Hand-over note, after the visit to the survey firm

They map quarries, road corridors and farmland, and usually have no strip to take off from. They want an electric mapping drone that rises and lands vertically and cruises on a fixed wing. Plan on 150 aircraft a year.

**What it carries.** Up to 1.5 kg, looking straight down. Their usual load is a full-frame camera: body 127 wide, 76 high and 48 mm deep, lens 61.5 mm across and 37 mm long, 35 mm focal length, 590 g, with a 1/4-20 tripod socket in its base.

**Flight**
- 80 minutes of mapping on one charge, at 65 km/h or more, plus two minutes of hover.
- In hover, full thrust of at least 1.5 times the weight, with full payload.
- 3 g in gusts and pull-ups.
- Dry weather, from -10 to 40 °C, and it stands in full sun between flights.

**Size**
- Take-off mass no more than 14 kg with full payload.
- Span no more than 3 m.
- It travels in an estate car, so it must come apart into pieces no longer than 1.2 m.

**Handling.** The crews are surveyors, not technicians.
- The airframe goes together in the field without tools.
- Apart from the batteries, nobody should have to join wires while putting it together.
- A wing that isn't locked home must be noticed before take-off.
- The crew must be able to make every motor dead by hand while the controls stay alive for satellite fix, mission upload and checks. Half an hour of that is enough. They have seen a propeller start beside someone's arm and don't want it again.

How it is built, and by whom, is open.

# The design

**Lifting 13 kg, then flying it on a wing**

I aim at 12 kg with the usual camera. My piece-by-piece estimate says 12.5 kg, and a full 1.5 kg payload makes that 13.4 kg, so I check the heavy cases at 13.4.

The first choice is whether the rotors that lift also cruise. Tilting them saves dead weight. But a 20 x 6.5 inch rotor advances 165 mm a turn, so 20 m/s needs over 7,270 rpm, and a 160 rpm/V motor on 44.4 V stops gaining at 7,100. A coarser rotor would hover badly. I keep four fixed rotors and add one tractor propeller of 10 inch pitch, which cruises near 5,100 rpm. The price is 4 x 310 g of motors, rotors and controllers that do nothing in cruise.

At 12 kg each rotor lifts 30 N. Over a 508 mm disc that takes about 230 W ideally and 410 W from the battery at 56%, or 37 A for all four. At 4,000 rpm and 85% motor efficiency the torque is 0.83 N m, against 0.9 rated. At 13.4 kg it is 0.93, slightly above the rating. How hot the windings get in two minutes at 40 °C has to be measured; if it's too much, the motor must be larger. Full power, 20 A each at 5,200 rpm, gives 30 x (5,200/4,000)² = 51 N and about 1.39 N m, against a peak of 1.4.

The rotors lean 8 degrees inward. That costs 1% of lift, and each one's side force of 4.2 N, half a metre from the middle, gives 2 N m of yaw on top of its own torque.

Two six-cell packs in series give 44.4 V and 16 Ah. One pack's voltage would double the 80 A peak.

**Where the wing comes apart**

A 2.6 m wing in two halves makes pieces of 1.3 m before any joiner, which is too long. In three it works: a centre wing of 958 mm and two panels of 783 mm. The lift booms could hang under the centre wing, but then they need a joint of their own. I put them in the wing's plane, at the two breaks, so one carbon joiner runs from the panel through the boom into the centre wing.

The booms stand at y ±498. The propeller's radius of 210 and the rotor's 254 already take 464, and after the cant about 32 mm stays between their tips.

Wing area is 0.74 m², so 12 kg at 20 m/s needs a lift coefficient of 0.65. The stabilizer, 0.109 m² at 0.96 m behind the centre wing's quarter chord, gives a tail volume of about 0.5.

**Tubes carry, skins shape**

The main spar is a carbon tube of 22 x 20 with a section modulus of 331 mm³. At 3 g and 13.4 kg the moment beside the spine is 107 N x 0.84 m from the panel, plus 85 N x 0.24 m from the centre wing, less 30 N x 0.47 m for the boom's weight: 96 N m, or 290 MPa if the spar works alone. That is the wing's hardest-worked tube, and it wants a proof load. The joiner, 19.9 x 16, is stiffer and sees less moment.

One front rotor alone at full thrust twists the wing by about 51 N x 0.5 m = 26 N m. A tube of 26 x 24, wound at 45 degrees, takes that into the spine at 27 MPa.

For the skins I weigh epoxy laminate against drawn polycarbonate sheet. Laminate is lighter and stiffer, but every half shell is hours of hand work. Sheet of 0.9 mm on the wing and 1.0 on the pod draws into a simple hollow tool, given 2 degrees of draft on the pod and a parting along the widest line. The wing's skins then weigh about 1.5 m² x 0.9 mm x 1.2 g/cm³ = 1.6 kg. Polycarbonate also grows more than plywood, so the ribs hold the skins by 0.6 mm foam tape.

Frames and ribs are laser-cut birch plywood. Most other shaped pieces are sintered nylon, which needs no tool at 150 sets a year. The boom saddle, at 300 a year and with a shape that draws upward, is moulded in ASA. Most pieces with close fits are aluminium 6061, turned or milled, and the rotor controllers' cooling plates are 5052 sheet.

**Joints for surveyors**

The pod hangs on two M5 thumb screws. The motor tube slides on an aluminium sleeve with 0.06 mm of play: one M4 thumb screw pins it and a second only clamps. The tail has a keyed collar and one screw, and the stabilizer's cap has two. Booms and panels push on. A grooved pin from each panel passes the boom, and a sprung slider drops into the groove; a thumb on the button under the wing releases it.

The groove is 3.7 mm wide for a 1.9 mm slider, so that it drops before the panel is hard home. In return the panel can creep out 1.2 mm. The connectors bridge that, since their contacts engage by 4.9 mm. A photo sensor watches each slider, and the autopilot refuses take-off unless both are down.

Every airframe joint that wires cross closes its own connector as it goes together. Rotor leads run from controllers on aluminium plates under the centre wing, through the boom's plug, and down the boom. The tail's leads run inside its tube.

**Dead motors, live controls**

A switch in the main lead would have to break 80 A. Instead a link plug with an 80 A fuse closes the series connection between the packs, on top of the pod. Pulled, it cuts all five drives. A separate 11.1 V, 1 Ah pack then feeds the controls: 11 Wh at 20 W is 33 minutes. For anyone standing off, the radio can short the motor signals past the processor. The plug goes in between the rotors, so this stop has to be on until the crew has stepped back. A latch on the autopilot board sets it when the controls are switched on, and whenever the drives' rail has been dead for a second. Only the ground station releases it.

**Surfaces and camera**

Four servos, rated 0.35 N m with a peak of 0.9, drive horns of 18 mm from arms of 11, which gives 0.57 N m rated at a surface. An aileron of 477 x 70 mm needs about 0.26 N m at 30 m/s, with a hinge-moment coefficient of 0.2. The stabilizer turns as a whole on two ball bearings, within a millimetre of its mean quarter chord, so its moment stays small. Ailerons and rudder turn on carbon wires. Only the tab beside the horn locates each surface; the others leave 1.4 mm a side, since a nylon aileron's far end moves 1 mm in 40 K.

The camera sits in a bent aluminium cradle on four silicone mounts of 4 N/mm. With 0.65 kg on them it swings near 25 Hz on the static rate, well under the propeller's 85 Hz in cruise. The 74 mm opening clears the 35 mm lens's view. A nylon post at the rear of the camera's sled carries its plug up behind the avionics tray, and the plug closes into a socket on the tray as the camera slides in. Its insert floats by 0.5 mm, since sled and tray are held apart from each other.

**Building and servicing**

Pod frames thread on the floor and are bonded into the belly shell before the deck closes it. Spars pass through the spine, ribs go on, wiring is laid, and the skins close over it. In service, batteries come out forward behind the nose cover, the camera and after it the avionics tray aft behind the tail cover. The rotor controllers drop out with their plates.

**Check against the brief**

- Span 3 m: met, 2.60 m.
- Pieces 1.2 m: met. The longest is a boom at 987 + 64 = 1,051 mm, with its rotors turned across it.
- Mass 14 kg: 13.4 kg estimated at full payload; to be weighed.
- Payload and camera: the camera fits. The bay is rated 1.5 kg, which is to be load-tested.
- 80 minutes at 65 km/h: to be tested. At full payload I expect 8.4 A at 72 km/h, so 11.2 Ah, plus 1.5 Ah of hover, from 16.
- Thrust 1.5 times weight: 4 x 51 N x 0.99 over 131 N is 1.54. That is thin; to be tested. It also needs the full 44.4 V: at 20 A a rotor the ratio drops under 1.5 below about 43 V, which the packs pass before landing, so there it is missed. The current limit must rise, with the main fuse and connectors, or the mass must fall.
- 3 g: to be proof-loaded.
- No tools, no wires: met for the airframe's joints. Taking off rotors, propeller or avionics tray does need tools. A camera plug pushed in by hand would break the rule on wires, so this one closes as the camera slides in.
- Unlocked wing noticed: met by the two sensors, together with each panel's answer on the data bus, which is missing when a panel isn't in far enough to lift its slider.
- Motors dead, controls alive for half an hour: the cut is met; the 33 minutes are to be tested. They are a new, warm pack's: at -10 °C I expect it to lose more than the tenth in hand, so there the half hour is missed and the pack must be larger. The radio's stop keeps the motors dead while the plug goes in. After a landing it stays off until someone sets it at the ground station, so a crew that forgets walks up to live rotors: missed. It must set itself then too; how it tells a landing from a glide has to be worked out.
- -10 to 40 °C in sun: to be tested, skins first.

One more danger: the stabilizer carries no balance weight. I estimate flutter above 40 m/s, twice the cruising speed, and that must be tested before anyone dives it. A fault can dive it too, so the stabilizer needs a weight ahead of its pivot; its size has to be worked out, and it eats into the 0.3 kg left, at 44.4 V, before full thrust falls below 1.5 times the weight. It also draws the centre of gravity aft, so other parts have to move forward; ballast in the nose would use up the rest.

I haven't yet put the stop's setting after a landing, the stabilizer's weight, the cure for thrust at landing or the larger controls pack into the model that follows. All four hold up its release.

design.py (build123d, millimetres) builds the pieces and their assembly, and ends with product, the parts list, where each made piece names the folder of its shop programs. Its other words: bodies: what moves as one, the first standing still; joins: how the copies of a body hold; joints: a tree, each at 0 in the pose drawn; stops: copies that meet at the end of a range; loops: pins that close a linkage; springs: their two ends; cables: drawn only; order: each copy with the way it comes from, and how far; show: about six seconds of the product at work; yearly: how many are made in a year; spec: the ratings, loads, sizes and flows of such a product; drives: what moves each axis; tools: tool points with their payload; balances: it walks, flies, swims or balances. Part 1 of 6:

FILE: design.py
"""Electric survey aircraft that takes off on four rotors and cruises on a fixed wing.

x runs aft from the spinner's tip, y to starboard, z up from the belly pad.
Copies that come in pairs are numbered port first.
"""
import collections
import functools
import math

from build123d import *


SIDES = (-1, 1)  # port, starboard
AXIS_Z = 254  # thrust line: spinner, motor tube, tail boom and stabilizer

# Shells, frames and fits
SKIN = 0.9
POD_WALL = 1.0
EDGE = 0.6  # half the thickness of a trailing edge
BOND = 0.1  # glue line round a tube or a frame
SKIN_GAP = 0.18  # glue line between a skin and what is bonded to it
SLACK = 0.2  # more glue under wide faces, where a drawn sheet's free side waves
TAPE = 0.6  # foam tape bonds the skins on the ribs, and lets sheet and plywood expand unlike
STRIP_T, NOSE_STRIP, WAIST_STRIP = 1.3, 10, 7  # joining strips lap the half shells so far behind a leading edge and from the pod's parting
LIP = 1  # a frame's lip locates it in the skin's window
RUN_OUT, SKIRT, DRAFT = 40, 2, 2  # a shell's form runs on past an open end and past its parting
PLY, THICK_PLY = 3, 6
WALL = 1.5
FIT = 0.15  # play a side in a sintered or laser-cut socket
PLAY = 0.3  # the same where pieces slide in use
SEAM = 0.3  # gap round a cover
LEAD_IN = 0.5
ROUTED_R = 1.8  # inside corners of a routed opening
CLEAR = {2.5: 2.9, 3: 3.4, 4: 4.5, 5: 5.5}  # clearance holes of screws
LOCK_HOLE, CLAMP_HOLE = 4.1, 4.7  # close round the M4 thumb screw that pins a tube; wide round a second one, which only clamps
FIELD_GAP = 0.6  # between a pinned tube and the sintered faces ahead of it, so that its screw alone locates it
INSERT_L = {3: 4, 4: 6}  # heat-set inserts, each in a hole of its thread plus 1
WASHER_D, WASHER_W, WASHER_T = {3: 6.2, 4: 7.6, 5: 9.2}, {3: 1.3, 4: 1.5, 5: 1.8}, {3: 0.8, 4: 0.9, 5: 1.2}  # DIN 127 B, pressed flat under thumb screws
CLOCK_D, CLOCK_L, CLOCK_IN = 3, 4, 10  # a dowel near its end sets the angle of each bonded tube
REAMED = 0.03  # play of a pin in its reamed hole

# Connectors: body, nose, the power pins' diameter and rating, places of power and coaxial contacts each side of the middle, columns and rows of signal contacts
Pair = collections.namedtuple("Pair", "length width nose pin amps power coaxial signals")
WING_PAIR = Pair(46, 12, 6, 2.6, 30, (8.6, 13, 17.4), (), (4, 2))
TUBE_PAIR = Pair(30, 12, 6, 3.5, 50, (8,), (), (2, 2))
MAIN_PAIR = Pair(72, 15, 10, 4.5, 90, (20, 28), (12.5,), (8, 4))
PLUG_R, PLUG_DEEP, SOCKET_DEEP, COAXIAL_D, SIGNAL_D, SIGNAL_PITCH = 3, 8, 14, 5, 0.8, 2.54
XT90_L, XT90_W, XT90_DEEP, XT90_SCREWS, XT90_FLANGE = 22, 11, 16, 31, 3  # XT90 battery connector and its flanged socket
Inlet = collections.namedtuple("Inlet", "length width r deep mouth grip")
XT90, XT30, SENSE = Inlet(XT90_L, XT90_W, 2, XT90_DEEP, 9, 13), Inlet(10.2, 5.2, 1, 12, 6, 8), Inlet(9, 6, 1, 12, 6, 8)  # main packs, avionics pack, sense leads
SMA_D, SMA_L, SMA_FLATS, SMA_NUT, SMA_TAIL, SMA_WALL = 6.35, 11, 8, 1.7, 8, 2.5  # SMA bulkhead jack, 1/4-36 UNS, and the wall that it clamps

# Wing, from the root's leading edge
WING_X, WING_Z, INCIDENCE, DIHEDRAL = 422, AXIS_Z + 20, 2, 1
CHORD, WING_THICK = 325, 39
CAMBER = 0.25  # as a share of the thickness: NACA 3412
SPINE_W, BOOM_Y, SADDLE_W = 58, 498, 37.6
SADDLE_X, SADDLE_Z, SADDLE_WALL = (26, 206), 4.5, 1.8  # where the wing is higher than a boom
CENTRE_START, CENTRE_END = SPINE_W / 2 + BOND, BOOM_Y - SADDLE_W / 2 - BOND
PANEL_ROOT, PANEL_SET_BACK = BOOM_Y + SADDLE_W / 2 + BOND, 0.6
ROOT_ROW = (0, 0, CHORD, WING_THICK)  # station, leading edge, trailing edge, thickness
CENTRE_ROWS = tuple((y, *ROOT_ROW[1:]) for y in (CENTRE_START - RUN_OUT, CENTRE_END + RUN_OUT))
PANEL_ROWS = ((-RUN_OUT, -7, 324.5, 39.8), ROOT_ROW, (280, 49, 329, 33.5), (560, 98, 333, 28), (640, 115, 334, 26),
              (690, 134, 335, 23), (727, 160, 335, 19), (754, 193, 336, 14), (773, 238, 336, 8), (782.5, 295, 336, 2.5))
SPAR_AT, SPAR_D, JOINER_D, JOINER_BORE, JOINER_IN, JOINER_L = (120, 8.5), 22, 19.9, 16, 200, 445
REAR_AT, REAR_D, REAR_PIN_D, REAR_PIN_IN, REAR_PIN_L, REAR_SLOT = (215, 7.5), 10, 7.9, 30, 80, 9.5
TORQUE_AT, TORQUE_D = (60, 7), 26  # takes the booms' twist into the spine
PLUG_AT = (176, 7)
CENTRE_LAP, CENTRE_RIBS = 12, (125, 212, 300, 418)  # the skins' lap on the spine, and the ribs' stations
PANEL_RIBS = (50, 200, 365, 520, 683)  # the second and the last close the aileron's bay
OUTER_SPAR, OUTER_SPAR_D, OUTER_SPAR_L = ((140, 1, 8.5), (175, 688, 4.8)), 14, 688
RIB_RIM = 4.3
STRIP_END = 690  # of the outer panels' joining strips
AILERON_AT, AILERON_R, AILERON_TABS, AILERON_HORN = (261, 5.2), 9, (225, 470, 660), 433
PITOT_Y, PITOT_D, PITOT_OUT, PITOT_IN, PITOT_TAIL, PITOT_BOSS, PITOT_MOUNT_W = 429, 4.5, 118, 26, 6, 7, 30
PITOT_Z, PITOT_STATIC = 0.5, 4.5  # the probe's height, and its static nipple's distance from the axis
HOLDER_W, HOLDER_L, HOLDER_TANG, HOLDER_SCREW = 22, 8, ((-7.5, 3.5), 6.6), (7.2, 5)  # the tang's width and height; the screw's place and seat
SENSOR_X, SENSOR_SIZE, NIPPLE_D, NIPPLE_L, NIPPLE_PITCH = 56, (14, 18, 10), 2.5, 6, 6  # airspeed sensor and hose nipples
COMPASS_AT, COMPASS_SIZE = (85, 170), (16, 24, 8)  # in the starboard panel, far from the drives' currents

# Wing latch
LATCH_AT, LATCH_Y = (88, 5), 440
LATCH_PIN_D, LATCH_NECK, LATCH_HEAD, LATCH_CONE = 7.938, 5.4, 3, 7
LATCH_GROOVE = 3.7  # each flank lies 0.6 beyond the slider's slot, so that the slider drops before the panel is home
EYE_SIZE, EYE_GAP, EYE_AT = (4.2, 6.4, 5.4), (3, 3.8), (6.5, 6.2)  # the sensor sees a slider that stands 0.6 or more too high
LATCH_TRAVEL, LATCH_EYE, LATCH_RELIEF, LATCH_DOWEL_Z = 2, 8.4, 1.2, -10
SLIDER_T, SLIDER_W, SLIDER_TOP, SLIDER_FOOT, SLIDER_TONGUE = 1.9, 16, 7, -13.8, 7  # heights from the pin's axis
LATCH_TUBE_D, LATCH_TUBE_IN, LATCH_TUBE_L = 11, 12, 48  # leads the pin across the boom, and is the boom's front pilot
BUTTON_D, BUTTON_H, BUTTON_Z, BUTTON_HOLE = 18, 5, -18.6, 11
SPRING_D, SPRING_WIRE, SPRING_COILS, SPRING_FITTED, SPRING_FREE = 6, 0.6, 6, 12, 16

# Cooling plates of the rotors' controllers
COOLER_AT, COOLER_SIZE, COOLER_T, COOLER_SCREWS = (160, 362), (88, 84), 1.21, (74, 72)
ESC_SIZE, ESC_X = (26, 62, 11), (-8, 20)

# Control surfaces
FLAP_WALL, FLAP_GAP, HINGE_WIRE, TAB_T, HORN_T, TAPPING_PILOT = 0.9, 1.5, 2, 2, 1.5, 1.7
TAB_FLOAT = 1.4  # play a side at all tabs but the one by the horn: an aileron's far end moves 1 in 40 K
ARM_R, HORN_R, LINK, STAB_LINK, SLEEVE_L = 11, 18, 75, 102, 56
CLEVIS_W, CLEVIS_FORK, CLEVIS_ROOT, CLEVIS_L, CLEVIS_D, CLEVIS_PIN, ROD_INSET = 4.6, 8, 9.5, 18, 4, 2, 10
CLIP_T, CLIP_W, CLIP_MOUTH = 0.3, 2.5, 3.3  # the spring clip of a clevis pin
SERVO_L, SERVO_W, SERVO_UP, SERVO_DOWN, SERVO_AXIS = 22.8, 12.2, 6.8, 15.9, 6.1
SERVO_EARS, SERVO_EAR_T, SERVO_HOLES, SERVO_ARM_Z = 32.3, 2.5, (-19.2, 8.6), 14.25
BAY_X, BAY_Y, BAY_R, COVER_T = (-19, 31), (-42, 15), 4, 1.2  # window in the skin, from the servo's arm
BAY_SCREWS = [(x, y) for x in (-14.5, 26.5) for y in (-37.5, 10.5)]
POST_L, POST_W, FRAME_TOP = 8, 5.5, 4.1  # a servo's posts; a frame's height over the skin's outside
BAY_AXIS = COVER_T + SERVO_W / 2 + 0.1
BLISTER_ROWS = ((-18, 2.5, 1), (-12, 6.5, 6.5), (-3, 8, 9.3), (12, 8, 9.8), (33, 6.5, 9.8))  # x, half width, height

# Lift booms, from the wing's leading edge
BOOM_D, BOOM_BORE = 35, 33
MOTORS_X, CANT = (31 - WING_X, 1018 - WING_X), 8
COUPLING_X, COUPLING_D, COUPLING_BORE, COUPLING_SPIGOT = (65, 235), 34.925, 30.7, 45
DUCT_X, DUCT_TOP, DUCT_T = (70, 134), -6.5, 0.9  # keeps the front motor's leads under the joiner's way
MOUNT_D, MOUNT_TOP, MOUNT_BOTTOM, MOUNT_FLOOR, MOUNT_WALL = 60, 6, -13, 3, 2
MOUNT_COLLAR, MOUNT_SPIGOT, MOUNT_BORE = (34, 40), 30, 29
MOUNT_WAY_D, MOUNT_WAY_Z, MOUNT_CENTRE_D, MOUNT_VENT_D, MOUNT_VENT_R = 10, -5, 12, 8, 19
LID_T, LID_SCREW_Y, LID_BOSS, LID_THREAD = 4, 24.5, 4.5, 6
MOTOR_PCD, MOTOR_BASE = 30, 5.6  # four M3, on all motors' bases and on the cruise motor's bell
LIFT_D, LIFT_H, LIFT_FOOT, PROP_SCREWS = 64, 28, 5, 12
ROTOR_HUB_D, ROTOR_HUB_T, ROTOR_PITCH, ROTOR_PLATE_D, ROTOR_PLATE_T = 26, 7, 165, 22, 1.9
ROTOR_ROWS = ((8, 17, 5.4), (28, 24, 4.5), (60, 41, 4), (100, 47, 3.6), (150, 41, 2.8), (200, 30, 2), (240, 20, 1.4), (254, 10, 1))  # radius, chord, thickness: 20 x 6.5 in
ROTOR_ANGLES = (38, 43, -62, 70)  # port front and rear, starboard front and rear
ROTOR_HANDS = (1, -1, -1, 1)  # 1: anticlockwise from above

# Cruise drive, along the thrust line
SPINNER_D, SPINNER_L, SPINNER_TIP, SPINNER_WALL, SPINNER_SLOT = 52, 51, 8, 1.5, 26
SPINNER_SOLID, SPINNER_SEAT = 13, 5
PROP_X, PROP_HUB_D, PROP_HUB_T, PROP_PITCH, PROP_ANGLE = 29, 28, 12, 254, 77
PROP_ROWS = ((8, 13, 9), (28, 19, 7.5), (55, 28, 6), (90, 32, 4.6), (130, 28, 3.4), (170, 20, 2.3), (200, 12, 1.4), (210, 6, 1))  # 16.5 x 10 in
HUB_STUD, HUB_THREAD, HUB_TAPPED, HUB_BOSS, HUB_STEP, HUB_BACK = 17, 31, 27, 22, 2, SPINNER_L + 2
CRUISE_D, CRUISE_L = 54, 49  # the motor's bell turns in the open, in line with the tube
CRUISE_FOOT, BELL_BOSS, BELL_THREAD, BELL_PILOT_D, BELL_PILOT_L = 7, 38, 7, 8, 3
FIREWALL_T, FIREWALL_SPIGOT, FIREWALL_HOLE, FIREWALL_WAY_D, FIREWALL_WAY_R = 3, 13, 16, 10, 17
TUBE_D, TUBE_BORE, TUBE_X = 55, 53, (HUB_BACK + CRUISE_L + FIREWALL_T, 335)
FERRULE_SPIGOT, FERRULE_BORE, TUBE_LOCK_X, SPIGOT_IN = 82, 50.5, 353, 14
SLEEVE_D, SLEEVE_BORE, SPIGOT_END = FERRULE_BORE - 0.06, 48, 361  # the ferrule's metal seat and its nylon core
TUBE_LOCKS = (0, 120)  # thumb screws, from below toward starboard
CARRIER_T, CRUISE_ESC_X = 6, 275
SHOE_SIZE, SHOE_SCREWS, SHOE_HEAD_HOLE = (40, 25.4, 6.35), 24, 6.2  # leads the cruise controller's heat into the ferrule
EAR_W, EAR_L, EAR_R, EAR_ANGLE, EAR_SCREW_X, EAR_SINK = 9, 11, 18, 40, 341, 0.2  # the carrier's two screwed ears

# Spine and neck, from the thrust line
SPINE_ROWS = ((372, 28), (440, 28), (530, 27.5), (620, 24.5), (700, 19.5), (768, 13.5))  # x, radius
KEEL_ROW, KEEL_Z = (0, 400, 688, 46), -34
NECK_ROWS = ((KEEL_Z, 0), (-44, 0.3), (-54, 1.5), (-64, 4), (-74, 9))  # z, flare
POD_SCREWS, POD_SCREW_SEAT, POD_SCREW_L, POD_PLUG_X, PILOT_D, PILOT_H = (462, 592), 45, 90, 541, 12, 12
NECK_BEAM, COLUMN_D, SEAT_WASHER = (20, 7), 13, (15, 5.3, 1.2)  # cross beams over the neck's tee nuts, the spine's columns and their washers
COLUMN_FOOT_D, COLUMN_FOOT_H, COLUMN_FLARE = 19, PILOT_H + 2, 8  # a column flares into a foot that stands round the neck's pilot
KEEL_HATCH_SIZE, KEEL_HATCH_T, KEEL_LEDGE, KEEL_SCREW_Y = (82, 29), 2.5, 2.5, 13.5
BUS_SIZE, BUS_HOLES, BUS_HOLE, BUS_TAIL = (19, 21, 1.52), (6.4, 14.4), 2.4, 3
FUSE_D, FUSE_L, FUSE_WIRE, RACK_H = 5.2, 20, 1.2, 12  # cartridge fuses 5 x 20, one for each controller, and their rack
WHIP_X, WHIP_FOOT, WHIP_L = 434, 40, 195
CONE_X, CONE_LAP_D, CONE_KEY, CONE_PIN_X, CONE_PIN_L = 696, 33, (4, 1.5), 745, 8
KEEL_TUBE_X, KEEL_TUBE_SEAT = (610, 766), 16  # of the tail boom's section; carries the tail's bending into the spine

# Tail, from the thrust line
TAIL_BOOM_D, TAIL_BOOM_BORE, TAIL_BOOM_X = 22, 20, (828, 1343)
TAIL_SPIGOT_X, TAIL_SPIGOT_D, TAIL_SPIGOT_BORE, TAIL_SPIGOT_THIN = (712, 814), 19.94, 9.525, 52
TAIL_KEY_X, TAIL_KEY_D, TAIL_KEY_L = 773, 4, 6  # a dowel in the spigot and a slot in the collar hold the tail against rolling
ROUND_SEAT, ROUND_DEEP, ROUND_PLUG_SEAT, ROUND_PLUG_L, ROUND_LIP = 14.5, 16, 16, 10, (12, 1.5)  # seats of a round socket and plug
ROUND_KEY_W, ROUND_KEY_H, ROUND_TAIL = 3, 1.5, 3  # their keyways
COLLAR_D, COLLAR_SPIGOT, COLLAR_FLAT, TAIL_LOCK_X = 24, 40, (9, 0.7), 790
PIVOT_X, FIN_TOP = 1462, 275.5
FIN_ROWS = ((-128, 1376, 1457, 3), (-121, 1346, 1457, 9), (-96, 1317, 1458, 14), (-25, 1270, 1459, 20), (0, 1265, 1459.5, 21), (25, 1268, 1460, 21),
            (140, 1304, 1461, 17.5), (252, 1340, 1461.5, 13.5), (268, 1348, 1461.5, 9), (275, 1364, 1461.5, 3))
FAIRING_FROM = 1260
FAIRING_ROWS = ((1240, 12.3, 12.3, 2), (FAIRING_FROM, 12.3, 12.3, 2), (1300, 17, 16, 2.2), (1350, 23, 21, 2.6), (1400, 27, 22, 2.8),
                (PIVOT_X, 29, 22, 2.8), (PIVOT_X + 25, 29, 22, 2.8))  # x, half height, half width, fullness
BULGE_ROWS = ((196, 4), (220, 9), (245, 10.5), (295, 10.5))  # z, radius
GNSS_X, GNSS_D, GNSS_H, SEAT_L, SEAT_FLANGE = 1390, 19, 32, 9, 1.5
RUDDER_AT, RUDDER_R, RUDDER_TABS, RUDDER_HORN = (1421, 0), 5, (66, 224), 110
FIN_RIBS, FIN_SPAR_D, FIN_SPAR_Z = (-95, 44, 243), 6, (-103, 247)  # the last two ribs close the rudder's bay
FIN_STRIPS, FIN_FOOT = ((-116, -20), (22, 262)), (-117, -119, -122, -124)  # joining strips and the foot's liner
BLOCK_FROM, BLOCK_END_T, LINK_Y, LINK_SLOT = 1302, 10, -13, 7.5
HATCH_X, HATCH_Z, HATCH_SCREWS, HATCH_PAD = (1343, 1396), (-15, 12), (1347.5, 1390), 1.6  # over the stabilizer's servo
STAB_ROWS = ((-347, -13, 97, 4), (-341, -21, 98, 12), (0, -58, 138, 19.6), (341, -21, 98, 12), (347, -13, 97, 4))
STAB_NOTCH, STAB_HORN = (26, 23), (13, -18)  # the notch's end and half width; the horn's hole
YOKE_T, STAB_SPAR_D, STAB_SPAR_BORE, STAB_SPAR_L, STAB_RIBS = 6, 7.9, 6, 480, (125, 235)
STAB_TIP = (336, 341, 345)  # stations of the liner that laps each tip's seam
BUSH_D, BUSH_BORE, BUSH_COLLAR, CAP_T, CAP_SCREW_Z = 14, 10.5, (16, 6), 10, 18
BEARING_BORE, BEARING_D, BEARING_W = 8, 12, 3.5  # ball bearing MR128

# Pod, from the middle of its parting
POD_X, POD_Z, POD_PITCH = 500, 94.2, 1.75
POD_MID, POD_NOSE, POD_TAIL = 200, 182, 272  # half the middle shell's length, the covers' lengths
POD_W, POD_FLAT, POD_DEPTH, POD_H, POD_CROWN, POD_FULL = 85, 51, 80, 98, 2, 2.3  # half width, half the flat belly, below and above the parting
PAD_X, PAD_W, PAD_T = (-194, 199), 100, 8
LENS_X, LENS_HOLE = 80, 74
DECK_SLOT = (-6, 134, 20)  # from, to, width
ARMING_AT, RAIL_W, RAIL_TENON = (-125, 40, 92), 20, 10
ARMING_COVER, ARMING_SEAT = (41, 15), 2  # the socket lifts out through this opening; the cover's floor under the screws' heads
FRAME_RIM, BATTERY_FRAME_X, HANGER_X, RING_X = 12, -100, 125, 236
TONGUE_W, TONGUE_TOP = 14, 114
FLOOR_Z, FLOOR_W, FLOOR_END, FLOOR_SCREW_X, GATE_SCREW_Y = -70, 100, 232, 216, 28
Tee = collections.namedtuple("Tee", "d flange t height barrel")
FLOOR_TEE, NECK_TEE = Tee(4, 15, 1.1, 6, 5.3), Tee(5, 17, 1.2, 8, 6.4)
TEE_HOLE, TEE_PRONG, TEE_PRONG_W, NUT_PAD = 5.5, 3, 3, 25  # tee nuts' prongs, and the floor's pads
PRONG_SLIT = 2.2  # the narrowest that the laser cuts in a pad; epoxy fills it
CATCH_X, CATCH_W, CATCH_T, CATCH_BARB, CATCH_NOSE = -220, 16, 2.4, 1, 6  # at the nose cover's bottom
PACK_SIZE, PACK_PLAY, PACK_GAP, PACK_PLUGS = (190, 57, 76), 0.6, 0.5, (30, 34)  # a moulded case keeps its size within 0.2
SENSE_Y, BACKUP_SIZE, BACKUP_AT = 52, (72, 35, 17), (-221, 50)  # the packs' sense sockets; the avionics pack, its front and underside
SLEEVE_WALL, DETENT_T, DETENT_W, DETENT_BARB = 1.2, 2, 12, 0.8  # of the avionics pack's holder, which lets go at a pull of 20 N
HANDLE_SIZE, HANDLE_Z = (26, 46, 5), 50  # of a pack
STOP_T, PACK_STOP, STOP_Z = 8, 7, (-62, -46)  # the foam strip behind the packs, free and squeezed: 45 N on the gate
GATE_T, GATE_W, GATE_H, BEND_R = 1.52, 90, 45, 1.6
MOUNTS_D, CAMERA_MOUNT_H, PILOT_MOUNT_H, MOUNTS_THREAD = 10, 15, 10, 4.6  # silicone mounts of camera and autopilot
CAMERA_RATE = 4  # N/mm a mount: the camera sinks 0.4 and swings at 35 Hz at most, against the rotors' 66 and the propeller's 85
CAMERA_MOUNTS = [(x, y) for x in (52, 122) for y in (-43, 43)]
CAMERA_SIZE, CAMERA_BASE, CAMERA_Z, LENS_D, LENS_L = (76, 127, 48), 40, -27, 61.5, 37
CRADLE_W, CRADLE_END, CRADLE_TOP, TRIPOD_Z, TRIPOD_HOLE, TRIPOD_DEEP = 104, 132, 14, -3, 6.6, 5.5
TRAY_Z, TRAY_T, TRAY_W, TRAY_END, TRAY_WINDOW = 30, 2, 112, 316, 100
DOCK_X, DOCK_Z, DOCK_T, CAMERA_PLUG = -10, 58, 6, (231.5, 42, 42)  # connectors of the tray; the camera's socket opens aft, just past the tray's edge
LUG_X, LUG_Y, LUG_SCREW_Y, COVER_SCREW_X, COVER_SCREW_Z = (203, 231), 66, 70.5, 218, 12
BOARD_T, STANDOFF_H = 1.6, 8
POWER_X, POWER_SIZE, POWER_HOLES = 57, (96, 96), (87, 87)
PILOT_X, PILOT_SIZE, PILOT_HOLES = 146, (66, 62), (57, 53)
WEIGHT_T, WEIGHT_WINDOW, NYLON_T = 1.9, 30, 0.5  # with this steel plate the autopilot weighs 75 g, and swings on its gel mounts at 37 Hz
POWER_PADS = {"battery plus": (-35, -18), "battery minus": (-35, 18), "drives plus": (-7, -18), "drives minus": (-7, 18)}
POWER_PLUGS = {"wing servos": (29, 43), "tail servos": (14, 43), "camera": (19, -42.5), "autopilot": (31, -42.5), "backup": (-31, 41), "packs": (-41, 31)}
PILOT_PLUGS = {"power": (-27, 0), "outputs": (0, 25), "radio": (27, -9), "receiver": (27, 9), "camera": (-11, -25), "debug": (9, -25), "latches": (-27, 13)}
RADIO_X, RADIO_SIZE = 208, (40, 64, 13)
RECEIVER_X, RECEIVER_SIZE, RECEIVER_HOLES = 276, (71, 46), (64, 39)

# Frames of the modules
WING = Location((WING_X, 0, WING_Z), (0, INCIDENCE, 0))
POD = Location((POD_X, 0, POD_Z), (0, -POD_PITCH, 0))
LINE = Pos(0, 0, AXIS_Z)
FIN = LINE * Rot(90, 0, 0)
STAB = Pos(PIVOT_X, 0, AXIS_Z)
PANEL = {s: WING * Pos(0, s * (PANEL_ROOT + PANEL_SET_BACK), 0) * Rot(s * DIHEDRAL, 0, 0) for s in SIDES}
BOOM = {s: Pos(WING_X, s * BOOM_Y, WING_Z) for s in SIDES}
MOUNT = [BOOM[s] * Pos(x, 0, 0) * Rot(s * CANT, 0, 0) * Rot(0, 0, 180 * (x > 0)) for s in SIDES for x in MOTORS_X]


# Forms of the shells

def along(rows, at):
    """The row at a station, on curves that pass through the rows and never overshoot them."""
    rates = [[(v - u) / (b[0] - a[0]) for u, v in zip(a, b)] for a, b in zip(rows, rows[1:])]
    slopes = [rates[0], *([2 * p * q / (p + q) if p * q > 0 else 0 for p, q in zip(a, b)] for a, b in zip(rates, rates[1:])), rates[-1]]
    k = min(max(sum(r[0] <= at for r in rows) - 1, 0), len(rows) - 2)
    h = rows[k + 1][0] - rows[k][0]
    t = (at - rows[k][0]) / h
    return [(1 + 2 * t) * (1 - t) ** 2 * a + t * (1 - t) ** 2 * h * p + t * t * (3 - 2 * t) * b + t * t * (t - 1) * h * q
            for a, b, p, q in zip(rows[k], rows[k + 1], slopes[k], slopes[k + 1])]


def straight(rows, at):
    """The row at a station, on straight lines between the rows."""
    k = min(max(sum(r[0] <= at for r in rows) - 1, 0), len(rows) - 2)
    t = (at - rows[k][0]) / (rows[k + 1][0] - rows[k][0])
    return [a + t * (b - a) for a, b in zip(rows[k], rows[k + 1])]


def spaced(curve, start, end, count):
    """Stations at even steps along a curve: a loft through uneven sections bulges."""
    fine = [start + (end - start) * (1 - math.cos(math.pi * k / 600)) / 2 for k in range(601)]
    run, points = [0], [curve(v) for v in fine]
    for a, b in zip(points, points[1:]):
        run.append(run[-1] + math.dist(a, b))
    return [straight(list(zip(run, fine)), run[-1] * k / (count - 1))[1] for k in range(count)]


def foil(s, thick, camber):
    """Height of a NACA four-digit surface over its chord at the share s; the lower surface has the camber turned round."""
    half = 5 * (0.2969 * math.sqrt(s) - 0.126 * s - 0.3516 * s ** 2 + 0.2843 * s ** 3 - 0.1036 * s ** 4)
    mean = s * (0.8 - s) / 0.16 if s < 0.4 else (1 - s) * (s + 0.2) / 0.36
    return thick * (half + camber * mean) + EDGE * s


def surface(row, x, camber, side):
    """z of the upper (side 1) or lower surface of a row at x."""
    return side * foil((x - row[1]) / (row[2] - row[1]), row[3], side * camber)


def contour(row, camber, side, wall=0.0, sweep=0.0, end=None):
    """Points (x, z) of one surface from the nose to the trailing edge or to x = end, wall inside the outer one."""
    _, le, te, thick = row
    nose = wall * math.hypot(1, sweep)
    reach = 1 if end is None else (end - le - nose) / (te - le - nose - wall)
    points = [(le + nose, 0)]
    for k in range(1, 17):
        s = reach * (k / 16) ** 2
        high = foil(s, thick, side * camber)
        slope = math.atan2(foil(s + 1e-4, thick, side * camber) - high, 1e-4 * (te - le))
        points.append((le + nose + s * (te - le - nose - wall), side * (high - wall * (1 - (1 - 2 * s) * math.sin(slope)) / math.cos(slope))))
    return points


def spline(points, tangents=None):
    return Edge.make_spline(points, tangents, parameters=list(range(len(points))), scale=False)


def skirted(edges, first, last, side, wall):
    """Closes half a section with a flared skirt beyond the parting z = 0."""
    flare, low = (last - first).normalized() * 0.15, -side * (SKIRT + bool(wall))
    feet = [Vector(p.X, p.Y, low) for p in (last + flare, first - flare)]
    return Wire([*edges, *Wire.make_polygon([last, *feet, first], close=False).edges()])


@functools.cache
def panel(rows, camber, side, wall=0.0, count=0):
    """Upper (side 1) or lower half of a lifting surface along y; with wall, the room inside it. count sections give a flowing loft, none a straight one."""
    start, end = rows[0][0] + wall, rows[-1][0] - wall
    row_at = functools.partial(along if count else straight, rows)
    stations = spaced(row_at, start, end, count) if count else [start, *(r[0] for r in rows[1:-1]), end]
    wires = []
    for y in stations:
        sweep = (row_at(y + 0.1)[1] - row_at(y - 0.1)[1]) / 0.2
        points = [Vector(x, y, z) for x, z in contour(row_at(y), camber, side, wall, sweep)]
        wires.append(skirted([spline(points)], points[0], points[-1], side, wall))
    return Solid.make_loft(wires, ruled=not count)


def quarter(half, high, full, flat=0.0, draft=DRAFT):
    """Points (y, z) of a quarter section from its widest line to its crown or flat; full 2 is an ellipse, 3 is squarer."""
    points = []
    for k in range(9):
        c, s = abs(math.cos(math.pi * k / 16)), math.sin(math.pi * k / 16)
        r = (c ** full + s ** full) ** (-1 / full)
        points.append((flat + (half - flat - math.tan(math.radians(draft)) * abs(high) * r * s) * r * c, high * r * s))
    return points


def arch(x, half, high, full, flat=0.0, draft=DRAFT):
    """Edges of half a section across x, from y = half over the crown to y = -half."""
    right = [Vector(x, y, z) for y, z in quarter(half, high, full, flat, draft)]
    left = [Vector(x, -p.Y, p.Z) for p in reversed(right)]
    rise = Vector(0, -math.tan(math.radians(draft)) * abs(high), high) * (math.pi / 16)
    fall, across = Vector(0, rise.Y, -rise.Z), Vector(0, (flat - half) * math.pi / 16, 0)
    if flat:
        return [spline(right, [rise, across]), Edge.make_line(right[-1], left[0]), spline(left, [across, fall])]
    return [spline(right + left[1:], [rise, fall])]


def hoop(x, half, high, full, flat=0.0, wall=0.0):
    return skirted(arch(x, half, high, full, flat), Vector(x, half, 0), Vector(x, -half, 0), math.copysign(1, high), wall)


def pod_row(x, wall=0.0, end=0):
    """Half width, half flat, depth and height of the pod at x; end -1 closes it to the nose, 1 to the tail. The covers are PLAY larger, to slide on their frames."""
    past, crown, inset = max(x * end - POD_MID, 0), POD_CROWN * (x / POD_MID) ** 2, wall - PLAY * abs(end)
    share = max(1 - (past / (POD_NOSE - wall)) ** 2, 0) ** 0.5 if end < 0 else max(1 - (past / (POD_TAIL - 1.5 * wall)) ** 2.1, 0) ** 0.82
    return share * (POD_W - crown - inset), share ** 1.3 * POD_FLAT, share * (POD_DEPTH - inset), share * (POD_H - crown - inset)


@functools.cache
def pod_form(end, side, wall=0.0):
    """Upper (side 1) or lower half of the nose cover (end -1), the middle shell (0) or the tail cover (1); with wall, its room."""
    first, last = {-1: (-POD_MID - POD_NOSE + wall + 0.1, RUN_OUT - POD_MID), 0: (-POD_MID - RUN_OUT, POD_MID + RUN_OUT),
                   1: (POD_MID - RUN_OUT, POD_MID + POD_TAIL - 1.5 * wall - 1.5)}[end]
    wires = []
    for x in spaced(lambda v: (v, pod_row(v, wall, end)[3]), first, last, 24 if end else 5):
        half, flat, depth, high = pod_row(x, wall, end)
        wires.append(hoop(x, half, high, POD_FULL, wall=wall) if side > 0 else hoop(x, half, -depth, POD_FULL, flat, wall))
    return Solid.make_loft(wires)


def fairing_row(x, wall=0.0):
    _, high, wide, full = along(FAIRING_ROWS, x)
    return high - wall, wide - wall, full


@functools.cache
def fin_form(side, wall=0.0):
    """Half of the fin, with the tail boom's fairing and the antenna's; y is up, and side 1 is port."""
    rows = [(x, *fairing_row(x, wall)) for x in spaced(lambda v: (v,), FAIRING_ROWS[0][0] - bool(wall), FAIRING_ROWS[-1][0], 14)]
    fairing = Solid.make_loft([hoop(x, high, side * wide, full, wall=wall) for x, high, wide, full in rows])
    rows = [along(BULGE_ROWS, y) for y in spaced(lambda v: (v,), BULGE_ROWS[0][0], BULGE_ROWS[-1][0] + bool(wall), 8)]
    bulge = Pos(GNSS_X, 0, 0) * Rot(0, 0, 90) * Solid.make_loft([hoop(y, r - wall, side * (r - wall), 2, wall=wall) for y, r in rows])
    return panel(FIN_ROWS, 0, side, wall, 40).fuse(fairing, bulge)


def keep(x=(-2000, 2000), y=(-2000, 2000), z=(-2000, 2000)):
    """A block between these limits."""
    x, y, z = sorted(x), sorted(y), sorted(z)
    return Solid.make_box(x[1] - x[0], y[1] - y[0], z[1] - z[0], Plane((x[0], y[0], z[0])))


def shell(form, side, wall, x=(-2000, 2000), y=(-2000, 2000)):
    """A half shell: its form less its room, trimmed at the parting and at its open ends."""
    with BuildPart() as half:
        add(form(side))
        add(keep(x, y, (side * SKIN_GAP / 2, side * 200)), mode=Mode.INTERSECT)
        add(form(side, wall), mode=Mode.SUBTRACT)
    return half.part


def centre_form(side, wall=0.0):
    return panel(CENTRE_ROWS, CAMBER, side, wall)


def panel_form(side, wall=0.0):
    return panel(PANEL_ROWS, CAMBER, side, wall, 36)


def stab_form(side, wall=0.0):
    return panel(STAB_ROWS, 0, side, wall)


# Small helpers

LOW, HIGH = (Align.CENTER, Align.CENTER, Align.MIN), (Align.CENTER, Align.CENTER, Align.MAX)


def aim(origin, way, x_dir=None):
    """A place whose z points along way."""
    return Location(Plane(origin, x_dir=x_dir, z_dir=way))


def spot(frame, x=0, y=0, z=0):
    return (frame * Pos(x, y, z)).position


def way(frame, x=0, y=0, z=0):
    return spot(frame, x, y, z) - frame.position


def rod(start, end, d):
    start, end = Vector(start), Vector(end)
    return Solid.make_cylinder(d / 2, (end - start).length, Plane(start, z_dir=end - start))


def grid(x, pitch):
    """Four holes about (x, 0)."""
    return [(x + i * pitch[0] / 2, j * pitch[1] / 2) for i in SIDES for j in SIDES]


def circle_of_four(r, start=45):
    return [(r * math.cos(math.radians(start + 90 * k)), r * math.sin(math.radians(start + 90 * k))) for k in range(4)]


def panel_of(x, y, r=0.0):
    """A rectangle between these limits, with corners of radius r."""
    x, y = sorted(x), sorted(y)
    with BuildSketch() as sketch:
        with Locations((sum(x) / 2, sum(y) / 2)):
            RectangleRounded(x[1] - x[0], y[1] - y[0], r) if r else Rectangle(x[1] - x[0], y[1] - y[0])
    return sketch.sketch


def plate(sketch, thickness):
    with BuildPart() as part:
        extrude(sketch, amount=thickness, dir=(0, 0, 1))
    return part.part


def turned(profile):
    """A piece turned about z through the points (r, z)."""
    with BuildPart() as part:
        with BuildSketch(Plane.XZ):
            Polygon(*profile, align=None)
        revolve(axis=Axis.Z)
    return part.part


def to_port(part):
    with BuildPart() as port:
        add(part.mirror(Plane.XZ))
    return port.part


def across(side, y, thickness):
    """Place of a rib that is drawn in x and z and lies from y outward on that side."""
    return Pos(0, side * (y + thickness / 2) + thickness / 2, 0) * Rot(90, 0, 0)


def station(x):
    """Place of a frame that is drawn in y and z, or of a piece that is turned about x."""
    return aim((x, 0, 0), (1, 0, 0), (0, 1, 0))


def aerofoil(row, camber, wall=0.0, sweep=0.0, end=None, slack=0.0):
    """A whole section as a face in x and y, wall inside the skin's outside and slack more behind its nose, cut off at x = end."""
    upper, lower = ([Vector(x, z - side * slack * min(max(x - row[1] - 1, 0) / 2, 1)) for x, z in contour(row, camber, side, wall, sweep, end)] for side in (1, -1))
    return Face(Wire([spline(upper[::-1] + lower[1:]), Edge.make_line(lower[-1], upper[-1])]))


def block_section(row, camber, sweep, end):
    return aerofoil(row, camber, SKIN + SKIN_GAP, sweep, end, SLACK)


def rib_section(row, camber, sweep, end, start=None, inset=TAPE):
    """A rib's outline; start cuts its nose off, to clear a joining strip."""
    with BuildSketch() as section:
        add(aerofoil(row, camber, SKIN + inset, sweep, end))
        if start:
            add(panel_of((row[1] - 1, start - TAPE + inset), (-50, 50)), mode=Mode.SUBTRACT)
    return section.sketch


def behind_strip(row):
    return row[1] + NOSE_STRIP + TAPE + LEAD_IN


def make_tape(shape, width=PLY):
    """Runs round a rib's edge, from its rear end over the nose and back."""
    row, camber, sweep, end, *start = shape
    with BuildPart() as tape:
        extrude(rib_section(*shape, inset=0), amount=width, dir=(0, 0, 1))
        extrude(rib_section(row, camber, sweep, end + 1, *start), amount=width, dir=(0, 0, 1), mode=Mode.SUBTRACT)
    return tape.part


def make_compass_tape():
    with BuildPart() as tape:
        Box(*COMPASS_SIZE[:2], TAPE, align=LOW)
    return tape.part


def nose_strip(rows, stations, thick=STRIP_T):
    """Lines a leading edge; it is bonded in the lower skin, and the upper one closes on it."""
    def form(wall, beyond):
        wires = []
        for y in stations:
            row, sweep = along(rows, y), along(rows, y + 0.5)[1] - along(rows, y - 0.5)[1]
            wires.append(across(1, y, 0) * aerofoil(row, CAMBER, SKIN + SKIN_GAP + wall, sweep, row[1] + NOSE_STRIP + beyond, SLACK).outer_wire())
        return Solid.make_loft(wires, ruled=len(wires) == 2)

    with BuildPart() as strip:
        add(form(0, 0))
        add(form(thick, 2), mode=Mode.SUBTRACT)
    return strip.part


def liner_points(rows, y, row_at, length, slack=0.0):
    """One side of a liner's section in a tail surface, from its nose to so far behind the leading edge. It has slack at its nose, and SLACK at its end."""
    row, sweep = row_at(rows, y), row_at(rows, y + 0.5)[1] - row_at(rows, y - 0.5)[1]
    points = contour(row, 0, 1, SKIN + SKIN_GAP + slack, sweep, row[1] + length)
    return [(x, z - (SLACK - slack) * k / (len(points) - 1)) for k, (x, z) in enumerate(points)]


def tail_strip(rows, stations, row_at, slack=0.0):
    """Lines a leading edge of the tail; it is bonded in one skin, and the other closes on it."""
    wires = []
    for y in stations:
        nose, *points = liner_points(rows, y, row_at, NOSE_STRIP, slack)[::2]
        (x, z), (root, high) = points[-1], points[4]
        front = [Vector(u, y, v) for u, v in (*points[:0:-1], nose, *[(u, -v) for u, v in points[1:]])]
        hollow = [(x, y, 1 - z), (root + 1, y, -high / 3), (root + 1, y, high / 3), (x, y, z - 1)]
        wires.append(Wire([Edge.make_spline(front), *Wire.make_polygon([front[-1], *hollow, front[0]], close=False).edges()]))
    with BuildPart() as strip:
        add(Solid.make_loft(wires))
    return strip.part


def tip_liner(rows, stations, row_at):
    """Fills the last millimetres of a tail surface over most of its chord, so that both skins lap on it; its nose is blunt."""
    wires = []
    for y in stations:
        _, le, te, _ = row_at(rows, y)
        upper, lower = ([Vector(x, y, s * z) for x, z in liner_points(rows, y, row_at, 0.65 * (te - le))[3:]] for s in (1, -1))
        wires.append(Wire([spline(upper), Edge.make_line(upper[-1], lower[-1]), spline(lower[::-1]), Edge.make_line(lower[0], upper[0])]))
    with BuildPart() as tip:
        add(Solid.make_loft(wires, ruled=True))
    return tip.part


def lightening(row, camber, x0, x1):
    """A window in a rib that leaves RIB_RIM above and below."""
    xs = (x0, (x0 + x1) / 2, x1)
    rim = SKIN + TAPE + RIB_RIM
    with BuildSketch() as window:
        Polygon(*[(x, surface(row, x, camber, -1) + rim) for x in xs[::2]], *[(x, surface(row, x, camber, 1) - rim) for x in xs[::-1]], align=None)
        fillet(window.vertices().filter_by(lambda v: abs(v.X - xs[1]) > 1), 2)
    return window.sketch


def skin_plane(rows, camber, x, y, span):
    """The lower skin's plane between x + span[0] and x + span[1], with its origin at x and its z inward."""
    z0, z1 = (surface(along(rows, y), x + d, camber, -1) for d in span)
    slope = (z1 - z0) / (span[1] - span[0])
    return Location((x, y, z0 - slope * span[0]), (0, -math.degrees(math.atan(slope)), 0))


def liner(rows, camber, plane, x, y, top):
    """A block in that plane whose underside follows the inside of the lower skin."""
    wires = []
    for v in y:
        row = along(rows, plane.position.Y + v)
        under = [spot(plane.inverse(), u, row[0], surface(row, u, camber, -1) + SKIN + SKIN_GAP + SLACK)
                 for u in (plane.position.X + d for d in (x[0], sum(x) / 2, x[1]))]
        corners = [under[2], (under[2].X, v, top), (under[0].X, v, top), under[0]]
        wires.append(Wire([Edge.make_three_point_arc(*under), *Wire.make_polygon(corners, close=False).edges()]))
    return Solid.make_loft(wires, ruled=True)


def plug_window(pair, play=FIT):
    return panel_of((-pair.length / 2 - play, pair.length / 2 + play), (-pair.width / 2 - play, pair.width / 2 + play), PLUG_R + play)


# Standard and bought parts

def make_tube(d, bore, length, lead_in=0):
    with BuildPart() as tube:
        Cylinder(d / 2, length, align=LOW)
        if lead_in:
            chamfer(tube.edges().filter_by(GeomType.CIRCLE), lead_in)
        if bore:
            Cylinder(bore / 2, length, align=LOW, mode=Mode.SUBTRACT)
    return tube.part


def make_drilled_tube(d, bore, length, holes, hole_d=CLOCK_D + REAMED):
    """A tube with holes through its wall toward +y."""
    with BuildPart() as tube:
        add(make_tube(d, bore, length))
        add([rod((0, 0, z), (0, d, z), hole_d) for z in holes], mode=Mode.SUBTRACT)
    return tube.part


def make_dowel(d, length):
    return make_tube(d, 0, length, d / 10)


def make_spring_washer(d):
    with BuildPart() as washer:
        add(make_tube(WASHER_D[d], WASHER_D[d] - 2 * WASHER_W[d], WASHER_T[d]))
        with Locations(Location((WASHER_D[d] / 2, 0, WASHER_T[d] / 2), (30, 0, 0))):
            Box(WASHER_D[d] / 2, 0.3, 4 * WASHER_T[d], mode=Mode.SUBTRACT)  # the slanting split
    return washer.part


def make_tee_nut(tee):
    """The flange bears on z = 0; barrel and prongs point toward -z."""
    r = tee.flange / 2
    with BuildPart() as gap:  # where a prong was cut out of the flange
        with BuildSketch():
            Polygon((r - TEE_PRONG_W, 0), (r + 1.5, 0), (r, TEE_PRONG), align=None)
        extrude(amount=tee.t)
    with BuildPart() as prong:
        with BuildSketch(Plane.XZ):
            Polygon((r - TEE_PRONG_W, tee.t), (r - 0.3, tee.t), (r - 0.3, 0), (r - 0.8, -TEE_PRONG), (r - TEE_PRONG_W, 0), align=None)
        extrude(amount=tee.t)
    with BuildPart() as nut:
        Cylinder(r, tee.t, align=LOW)
        with PolarLocations(0, 4):
            add(gap.part, mode=Mode.SUBTRACT)
            add(prong.part)
        with Locations((0, 0, tee.t)):
            Cylinder(tee.barrel / 2, tee.height, align=HIGH)
        Cylinder(tee.d / 2, 3 * tee.height, mode=Mode.SUBTRACT)
    return nut.part


def prong_slits(tee, width):
    with BuildSketch() as slits:
        with PolarLocations((tee.flange - TEE_PRONG_W) / 2, 4), Locations((0, tee.t / 2)):
            Rectangle(TEE_PRONG_W + BOND, width)
    return slits.sketch


def make_screw(kind, d, length):
    """Head on z = 0, shank toward -z."""
    head = {"cap": [(0.92 * d, 0), (0.92 * d, 0.9 * d), (0.83 * d, d), (0, d)],
            "button": [(0.95 * d, 0), (0.95 * d, 0.1 * d), (0.72 * d, 0.4 * d), (0.4 * d, 0.55 * d), (0, 0.55 * d)],
            "pan": [(0.95 * d, 0), (0.95 * d, 0.45 * d), (0.62 * d, 0.82 * d), (0, 0.82 * d)],
            "countersunk": [(1.12 * d, 0), (0, 0)], "set": [(0, 0)]}[kind]
    neck = -0.62 * d if kind == "countersunk" else 0
    with BuildPart() as screw:
        add(turned([(0, -length), (0.38 * d, -length), (d / 2, 0.12 * d - length), (d / 2, neck), *head]))
        with BuildSketch(Plane.XY.offset(head[-1][1])):
            if kind == "pan":
                Rectangle(d, d / 4)
                Rectangle(d / 4, d)
            else:
                RegularPolygon({"cap": 0.42, "set": 0.25}.get(kind, 0.33) * d, 6, major_radius=False)
        extrude(amount=-0.4 * d, mode=Mode.SUBTRACT)
    return screw.part


def make_thumb_screw(d, length, head_d, head_h, collar_h=0):
    with BuildPart() as screw:
        with Locations((0, 0, collar_h)):
            Cylinder(head_d / 2, head_h, align=LOW)
            with PolarLocations(head_d / 2 + 0.25, 18):
                Cylinder(0.65, head_h, align=LOW, mode=Mode.SUBTRACT)  # knurl
        if collar_h:
            Cylinder(d, collar_h, align=LOW)
        add(turned([(0, -length), (0.38 * d, -length), (d / 2, 0.12 * d - length), (d / 2, 0), (0, 0)]))
    return screw.part


def make_threaded_rod(length):
    return turned([(0, -length), (1, -length), (1, 0), (0, 0)])


def make_hexagon(flats, bore, height):
    with BuildPart() as nut:
        with BuildSketch():
            RegularPolygon(flats / 2, 6, major_radius=False)
            Circle(bore / 2, mode=Mode.SUBTRACT)
        extrude(amount=height)
    return nut.part


def make_standoff():
    with BuildPart() as standoff:
        Cylinder(0.59 * 5.5, STANDOFF_H, align=LOW)
        chamfer(standoff.edges().filter_by(GeomType.CIRCLE), 0.08 * 5.5)
        with BuildSketch():
            RegularPolygon(5.5 / 2, 6, major_radius=False, rotation=30)
        extrude(amount=STANDOFF_H, mode=Mode.INTERSECT)
        Cylinder(1.5, STANDOFF_H, align=LOW, mode=Mode.SUBTRACT)
    return standoff.part


def make_lock_nut(d):
    """M3 or M8, with a nylon ring toward +z."""
    flats, hexagon, height = {3: (5.5, 2.4, 4), 8: (13, 6.8, 9.2)}[d]
    with BuildPart() as nut:
        add(make_hexagon(flats, d, hexagon))
        add(turned([(d / 2, hexagon), (0.47 * flats, hexagon), (0.4 * flats, height), (d / 2, height)]))
    return nut.part


def make_insert(d):
    return turned([(d / 2, -INSERT_L[d]), (d / 2 + 0.5, -INSERT_L[d]), (d / 2 + 0.5, 0), (d / 2, 0)])


def insert_hole(place, d, deeper=1.5):
    """The hole for an insert whose face lies at place."""
    return place * Pos(0, 0, -INSERT_L[d] - deeper) * Solid.make_cylinder(d / 2 + 0.5, INSERT_L[d] + deeper + 1)


def make_rubber_mount(height):
    with BuildPart() as mount:
        add(turned([(0, 0), (MOUNTS_D / 2, 0), (MOUNTS_D / 2, 1), (MOUNTS_D / 2 - 0.8, height / 2), (MOUNTS_D / 2, height - 1), (MOUNTS_D / 2, height), (0, height)]))
        add([rod((0, 0, z), (0, 0, z + MOUNTS_THREAD), 3) for z in (0, height - MOUNTS_THREAD)], mode=Mode.SUBTRACT)
    return mount.part


def keyed(length, width):
    """Outline of a connector's nose, with one corner cut off."""
    with BuildSketch() as nose:
        Rectangle(length, width)
        chamfer(nose.vertices().group_by(Axis.X)[-1].sort_by(Axis.Y)[-1], width / 3)
    return nose.sketch


def contacts(pair):
    """Places and diameter of a connector's power, coaxial and signal contacts."""
    kinds = [([(s * x, 0) for s in SIDES for x in xs], d) for xs, d in ((pair.power, pair.pin), (pair.coaxial, COAXIAL_D)) if xs]
    return kinds + [(GridLocations(SIGNAL_PITCH, SIGNAL_PITCH, *pair.signals).local_locations, SIGNAL_D)]


def make_plug(pair):
    """Mating face on z = 0, nose toward +z."""
    with BuildPart() as plug:
        extrude(plug_window(pair, 0), amount=-PLUG_DEEP)
        extrude(keyed(pair.length - 5.4, pair.width - 4.4), amount=pair.nose)
        for places, d in contacts(pair):
            with Locations(*places):
                Cylinder(d / 2 + 0.1, pair.nose, align=LOW, mode=Mode.SUBTRACT)
    return plug.part

def make_socket(pair, tails=0):
    """Mating face on z = 0, body toward +z; tails is how far the power pins stand out of its back."""
    with BuildPart() as socket:
        extrude(plug_window(pair, 0), amount=SOCKET_DEEP)
        extrude(keyed(pair.length - 5, pair.width - 4), amount=pair.nose + 0.5, mode=Mode.SUBTRACT)
        add([rod((s * x, 0, 1), (s * x, 0, SOCKET_DEEP + tails), pair.pin) for s in SIDES for x in pair.power])
        for places, d in contacts(pair)[1:]:
            with Locations((0, 0, 1)), Locations(*places):
                Cylinder(d / 2, pair.nose, align=LOW)
    return socket.part


def inlet_outline(inlet, play=0.0):
    return panel_of((-inlet.length / 2 - play, inlet.length / 2 + play), (-inlet.width / 2 - play, inlet.width / 2 + play), inlet.r)


def make_inlet_socket(inlet):
    with BuildPart() as socket:
        extrude(inlet_outline(inlet), amount=-inlet.deep)
        extrude(keyed(inlet.length - 2.4, inlet.width - 2.4), amount=-inlet.mouth, mode=Mode.SUBTRACT)
    return socket.part


def make_arming_socket():
    with BuildPart() as socket:
        add(make_inlet_socket(XT90))
        with BuildSketch(Plane.XY.offset(-XT90_DEEP)):
            SlotOverall(XT90_SCREWS + 7, XT90_W - 2)
            with GridLocations(XT90_SCREWS, 0, 2, 1):
                Circle(1.6, mode=Mode.SUBTRACT)
        extrude(amount=XT90_FLANGE)
    return socket.part


def make_inlet_plug(inlet):
    with BuildPart() as plug:
        extrude(inlet_outline(inlet), amount=inlet.grip)
        extrude(keyed(inlet.length - 2.36, inlet.width - 2.36), amount=0.5 - inlet.mouth)  # 0.04 tight
    return plug.part


def make_round_socket():
    return turned([(0, -ROUND_DEEP), (ROUND_SEAT / 2 - BOND, -ROUND_DEEP), (ROUND_SEAT / 2 - BOND, 0), (5, 0), (5, -7), (0, -7)])


def make_round_plug(nose):
    lip, step, body = ROUND_LIP[0] / 2 - BOND, ROUND_LIP[1], ROUND_PLUG_SEAT / 2 - BOND
    return turned([(0, -6.5), (nose / 2, -6.5), (nose / 2, 0), (lip, 0), (lip, step), (body, step), (body, ROUND_PLUG_L), (0, ROUND_PLUG_L)])


def round_key(bore, z, play=0.0):
    """The keyway toward +x in a bore that clocks a round connector; with play, the key."""
    return keep((0, bore / 2 + ROUND_KEY_H - play), (play - ROUND_KEY_W / 2, ROUND_KEY_W / 2 - play), z)


def make_tail_socket():
    tail = (-ROUND_DEEP - ROUND_TAIL, -ROUND_DEEP)
    with BuildPart() as socket:
        add([make_round_socket(), rod((0, 0, tail[0]), (0, 0, tail[1]), TAIL_SPIGOT_BORE - 2 * BOND), round_key(TAIL_SPIGOT_BORE, tail, BOND)])
    return socket.part


def make_tail_plug():
    with BuildPart() as plug:
        add([make_round_plug(9.7), round_key(ROUND_LIP[0], (0, ROUND_LIP[1]), BOND)])
    return plug.part


def make_motor_base(d, height):
    """Base and bearing tube of an outrunner; it is screwed down on z = 0."""
    with BuildPart() as base:
        Cylinder(d / 2 - 4, MOTOR_BASE, align=LOW)
        Cylinder(9, height - 7.5, align=LOW)
        Cylinder(4.1, height, align=LOW, mode=Mode.SUBTRACT)
        with Locations(*circle_of_four(MOTOR_PCD / 2)):
            Cylinder(1.5, MOTOR_BASE, align=LOW, mode=Mode.SUBTRACT)
    return base.part


def make_motor_windings(d, height, foot):
    with BuildPart() as stator:
        with BuildSketch(Plane.XY.offset(foot + 1.5)):
            Circle(d / 2 - 3)
            Circle(9, mode=Mode.SUBTRACT)
            with PolarLocations(d / 2 - 5, 12):
                Rectangle(d / 4, 1.6, mode=Mode.SUBTRACT)
        extrude(amount=height - foot - 9.5)
    return stator.part


def bell(d, height, foot):
    with BuildPart() as rotor:
        add(turned([(0, 1), (4, 1), (4, height - 7), (11, height - 7), (11, height - 3.5), (d / 2 - 2.7, height - 6), (d / 2 - 2.7, foot), (d / 2, foot),
                    (d / 2, height - 5), (d / 2 - 1.5, height - 3.5), (12, height - 1), (11, height), (0, height)]))
        with Locations((0, 0, height - 7)), PolarLocations(d / 4 + 4, 6, 30):
            Cylinder(d / 4 - 8.5, 8, align=LOW, mode=Mode.SUBTRACT)  # air windows
    return rotor.part


def make_lift_bell():
    with BuildPart() as rotor:
        add(bell(LIFT_D, LIFT_H, LIFT_FOOT))
        with Locations((0, 0, LIFT_H)):
            Cylinder(2, 5, align=LOW)
            with GridLocations(PROP_SCREWS, 0, 2, 1):
                Cylinder(1.5, 6.5, align=HIGH, mode=Mode.SUBTRACT)
    return rotor.part


def make_cruise_bell():
    """Its front boss has a pilot and four tapped holes for the propeller's hub."""
    r, boss, pilot, top = CRUISE_D / 2, BELL_BOSS / 2, BELL_PILOT_D / 2 - 0.01, CRUISE_L
    with BuildPart() as rotor:
        add(turned([(0, 1), (4, 1), (4, top - 9), (boss, top - 9), (boss, top - 6.5), (r - 2.7, top - 7.5), (r - 2.7, CRUISE_FOOT), (r, CRUISE_FOOT), (r, top - 5),
                    (r - 1.5, top - 3.5), (boss, top - 3), (boss, top), (pilot, top), (pilot, top + BELL_PILOT_L), (0, top + BELL_PILOT_L)]))
        with Locations((0, 0, top)):
            with PolarLocations(boss + 2.8, 16):
                Cylinder(2.3, 9, align=HIGH, mode=Mode.SUBTRACT)  # air windows
            with Locations(*circle_of_four(MOTOR_PCD / 2)):
                Cylinder(1.5, BELL_THREAD, align=HIGH, mode=Mode.SUBTRACT)
    return rotor.part


def blades(rows, pitch, hub_d, hub_t, hand):
    """A hub on z = 0 with two blades along x that pull toward +z; hand 1 turns anticlockwise about z."""
    wires, turns = [], [2 * math.pi * j / 10 for j in range(10)]
    for station_r in spaced(lambda v: along(rows, v)[:2], rows[0][0], rows[-1][0], 14):
        r, chord, thick = along(rows, station_r)
        spread = min((r - rows[0][0]) / 45, 1)  # the root blends into the hub
        twist = math.atan(pitch / (2 * math.pi * r)) * spread
        points = [(chord * (math.cos(t) / 2 - 0.1 * spread), thick / 2 * math.sin(t) * (1 + 0.3 * math.cos(t))) for t in turns]
        points = [Vector(r, hand * (u * math.cos(twist) - v * math.sin(twist)), hub_t / 2 + u * math.sin(twist) + v * math.cos(twist)) for u, v in points]
        wires.append(Wire([spline(points + points[:1])]))
    blade = Solid.make_loft(wires)
    with BuildPart() as propeller:
        Cylinder(hub_d / 2, hub_t, align=LOW, rotation=(0, 0, 90))
        add([blade, Rot(0, 0, 180) * blade])
    return propeller.part


def make_rotor(hand):
    with BuildPart() as rotor:
        add(blades(ROTOR_ROWS, ROTOR_PITCH, ROTOR_HUB_D, ROTOR_HUB_T, hand))
        Cylinder(2.02, 30, mode=Mode.SUBTRACT)
        with GridLocations(PROP_SCREWS, 0, 2, 1):
            Cylinder(1.55, 30, mode=Mode.SUBTRACT)
    return rotor.part


def make_propeller():
    with BuildPart() as propeller:
        add(blades(PROP_ROWS, PROP_PITCH, PROP_HUB_D, PROP_HUB_T, 1))
        Cylinder(4.03, 40, mode=Mode.SUBTRACT)
    return propeller.part


def make_case(size, r=2):
    """A bought unit in a plain case that stands on z = 0."""
    with BuildPart() as case:
        Box(*size, align=LOW)
        fillet(case.edges().filter_by(Axis.Z), r)
        chamfer(case.edges().group_by(Axis.Z)[-1], r / 3)
    return case.part


def make_battery_pack():
    """Its handle is toward -x."""
    (reach, width, bar), front = HANDLE_SIZE, -PACK_SIZE[0] / 2
    with BuildPart() as pack:
        add(make_case(PACK_SIZE, 3))
        with BuildSketch(Plane.XY.offset(HANDLE_Z)):
            add(panel_of((front - reach, front + 10), (-width / 2, width / 2), 8))
            add(panel_of((front - reach + bar, front + 5), (bar - width / 2, width / 2 - bar), 3), mode=Mode.SUBTRACT)
        extrude(amount=bar)
    return pack.part
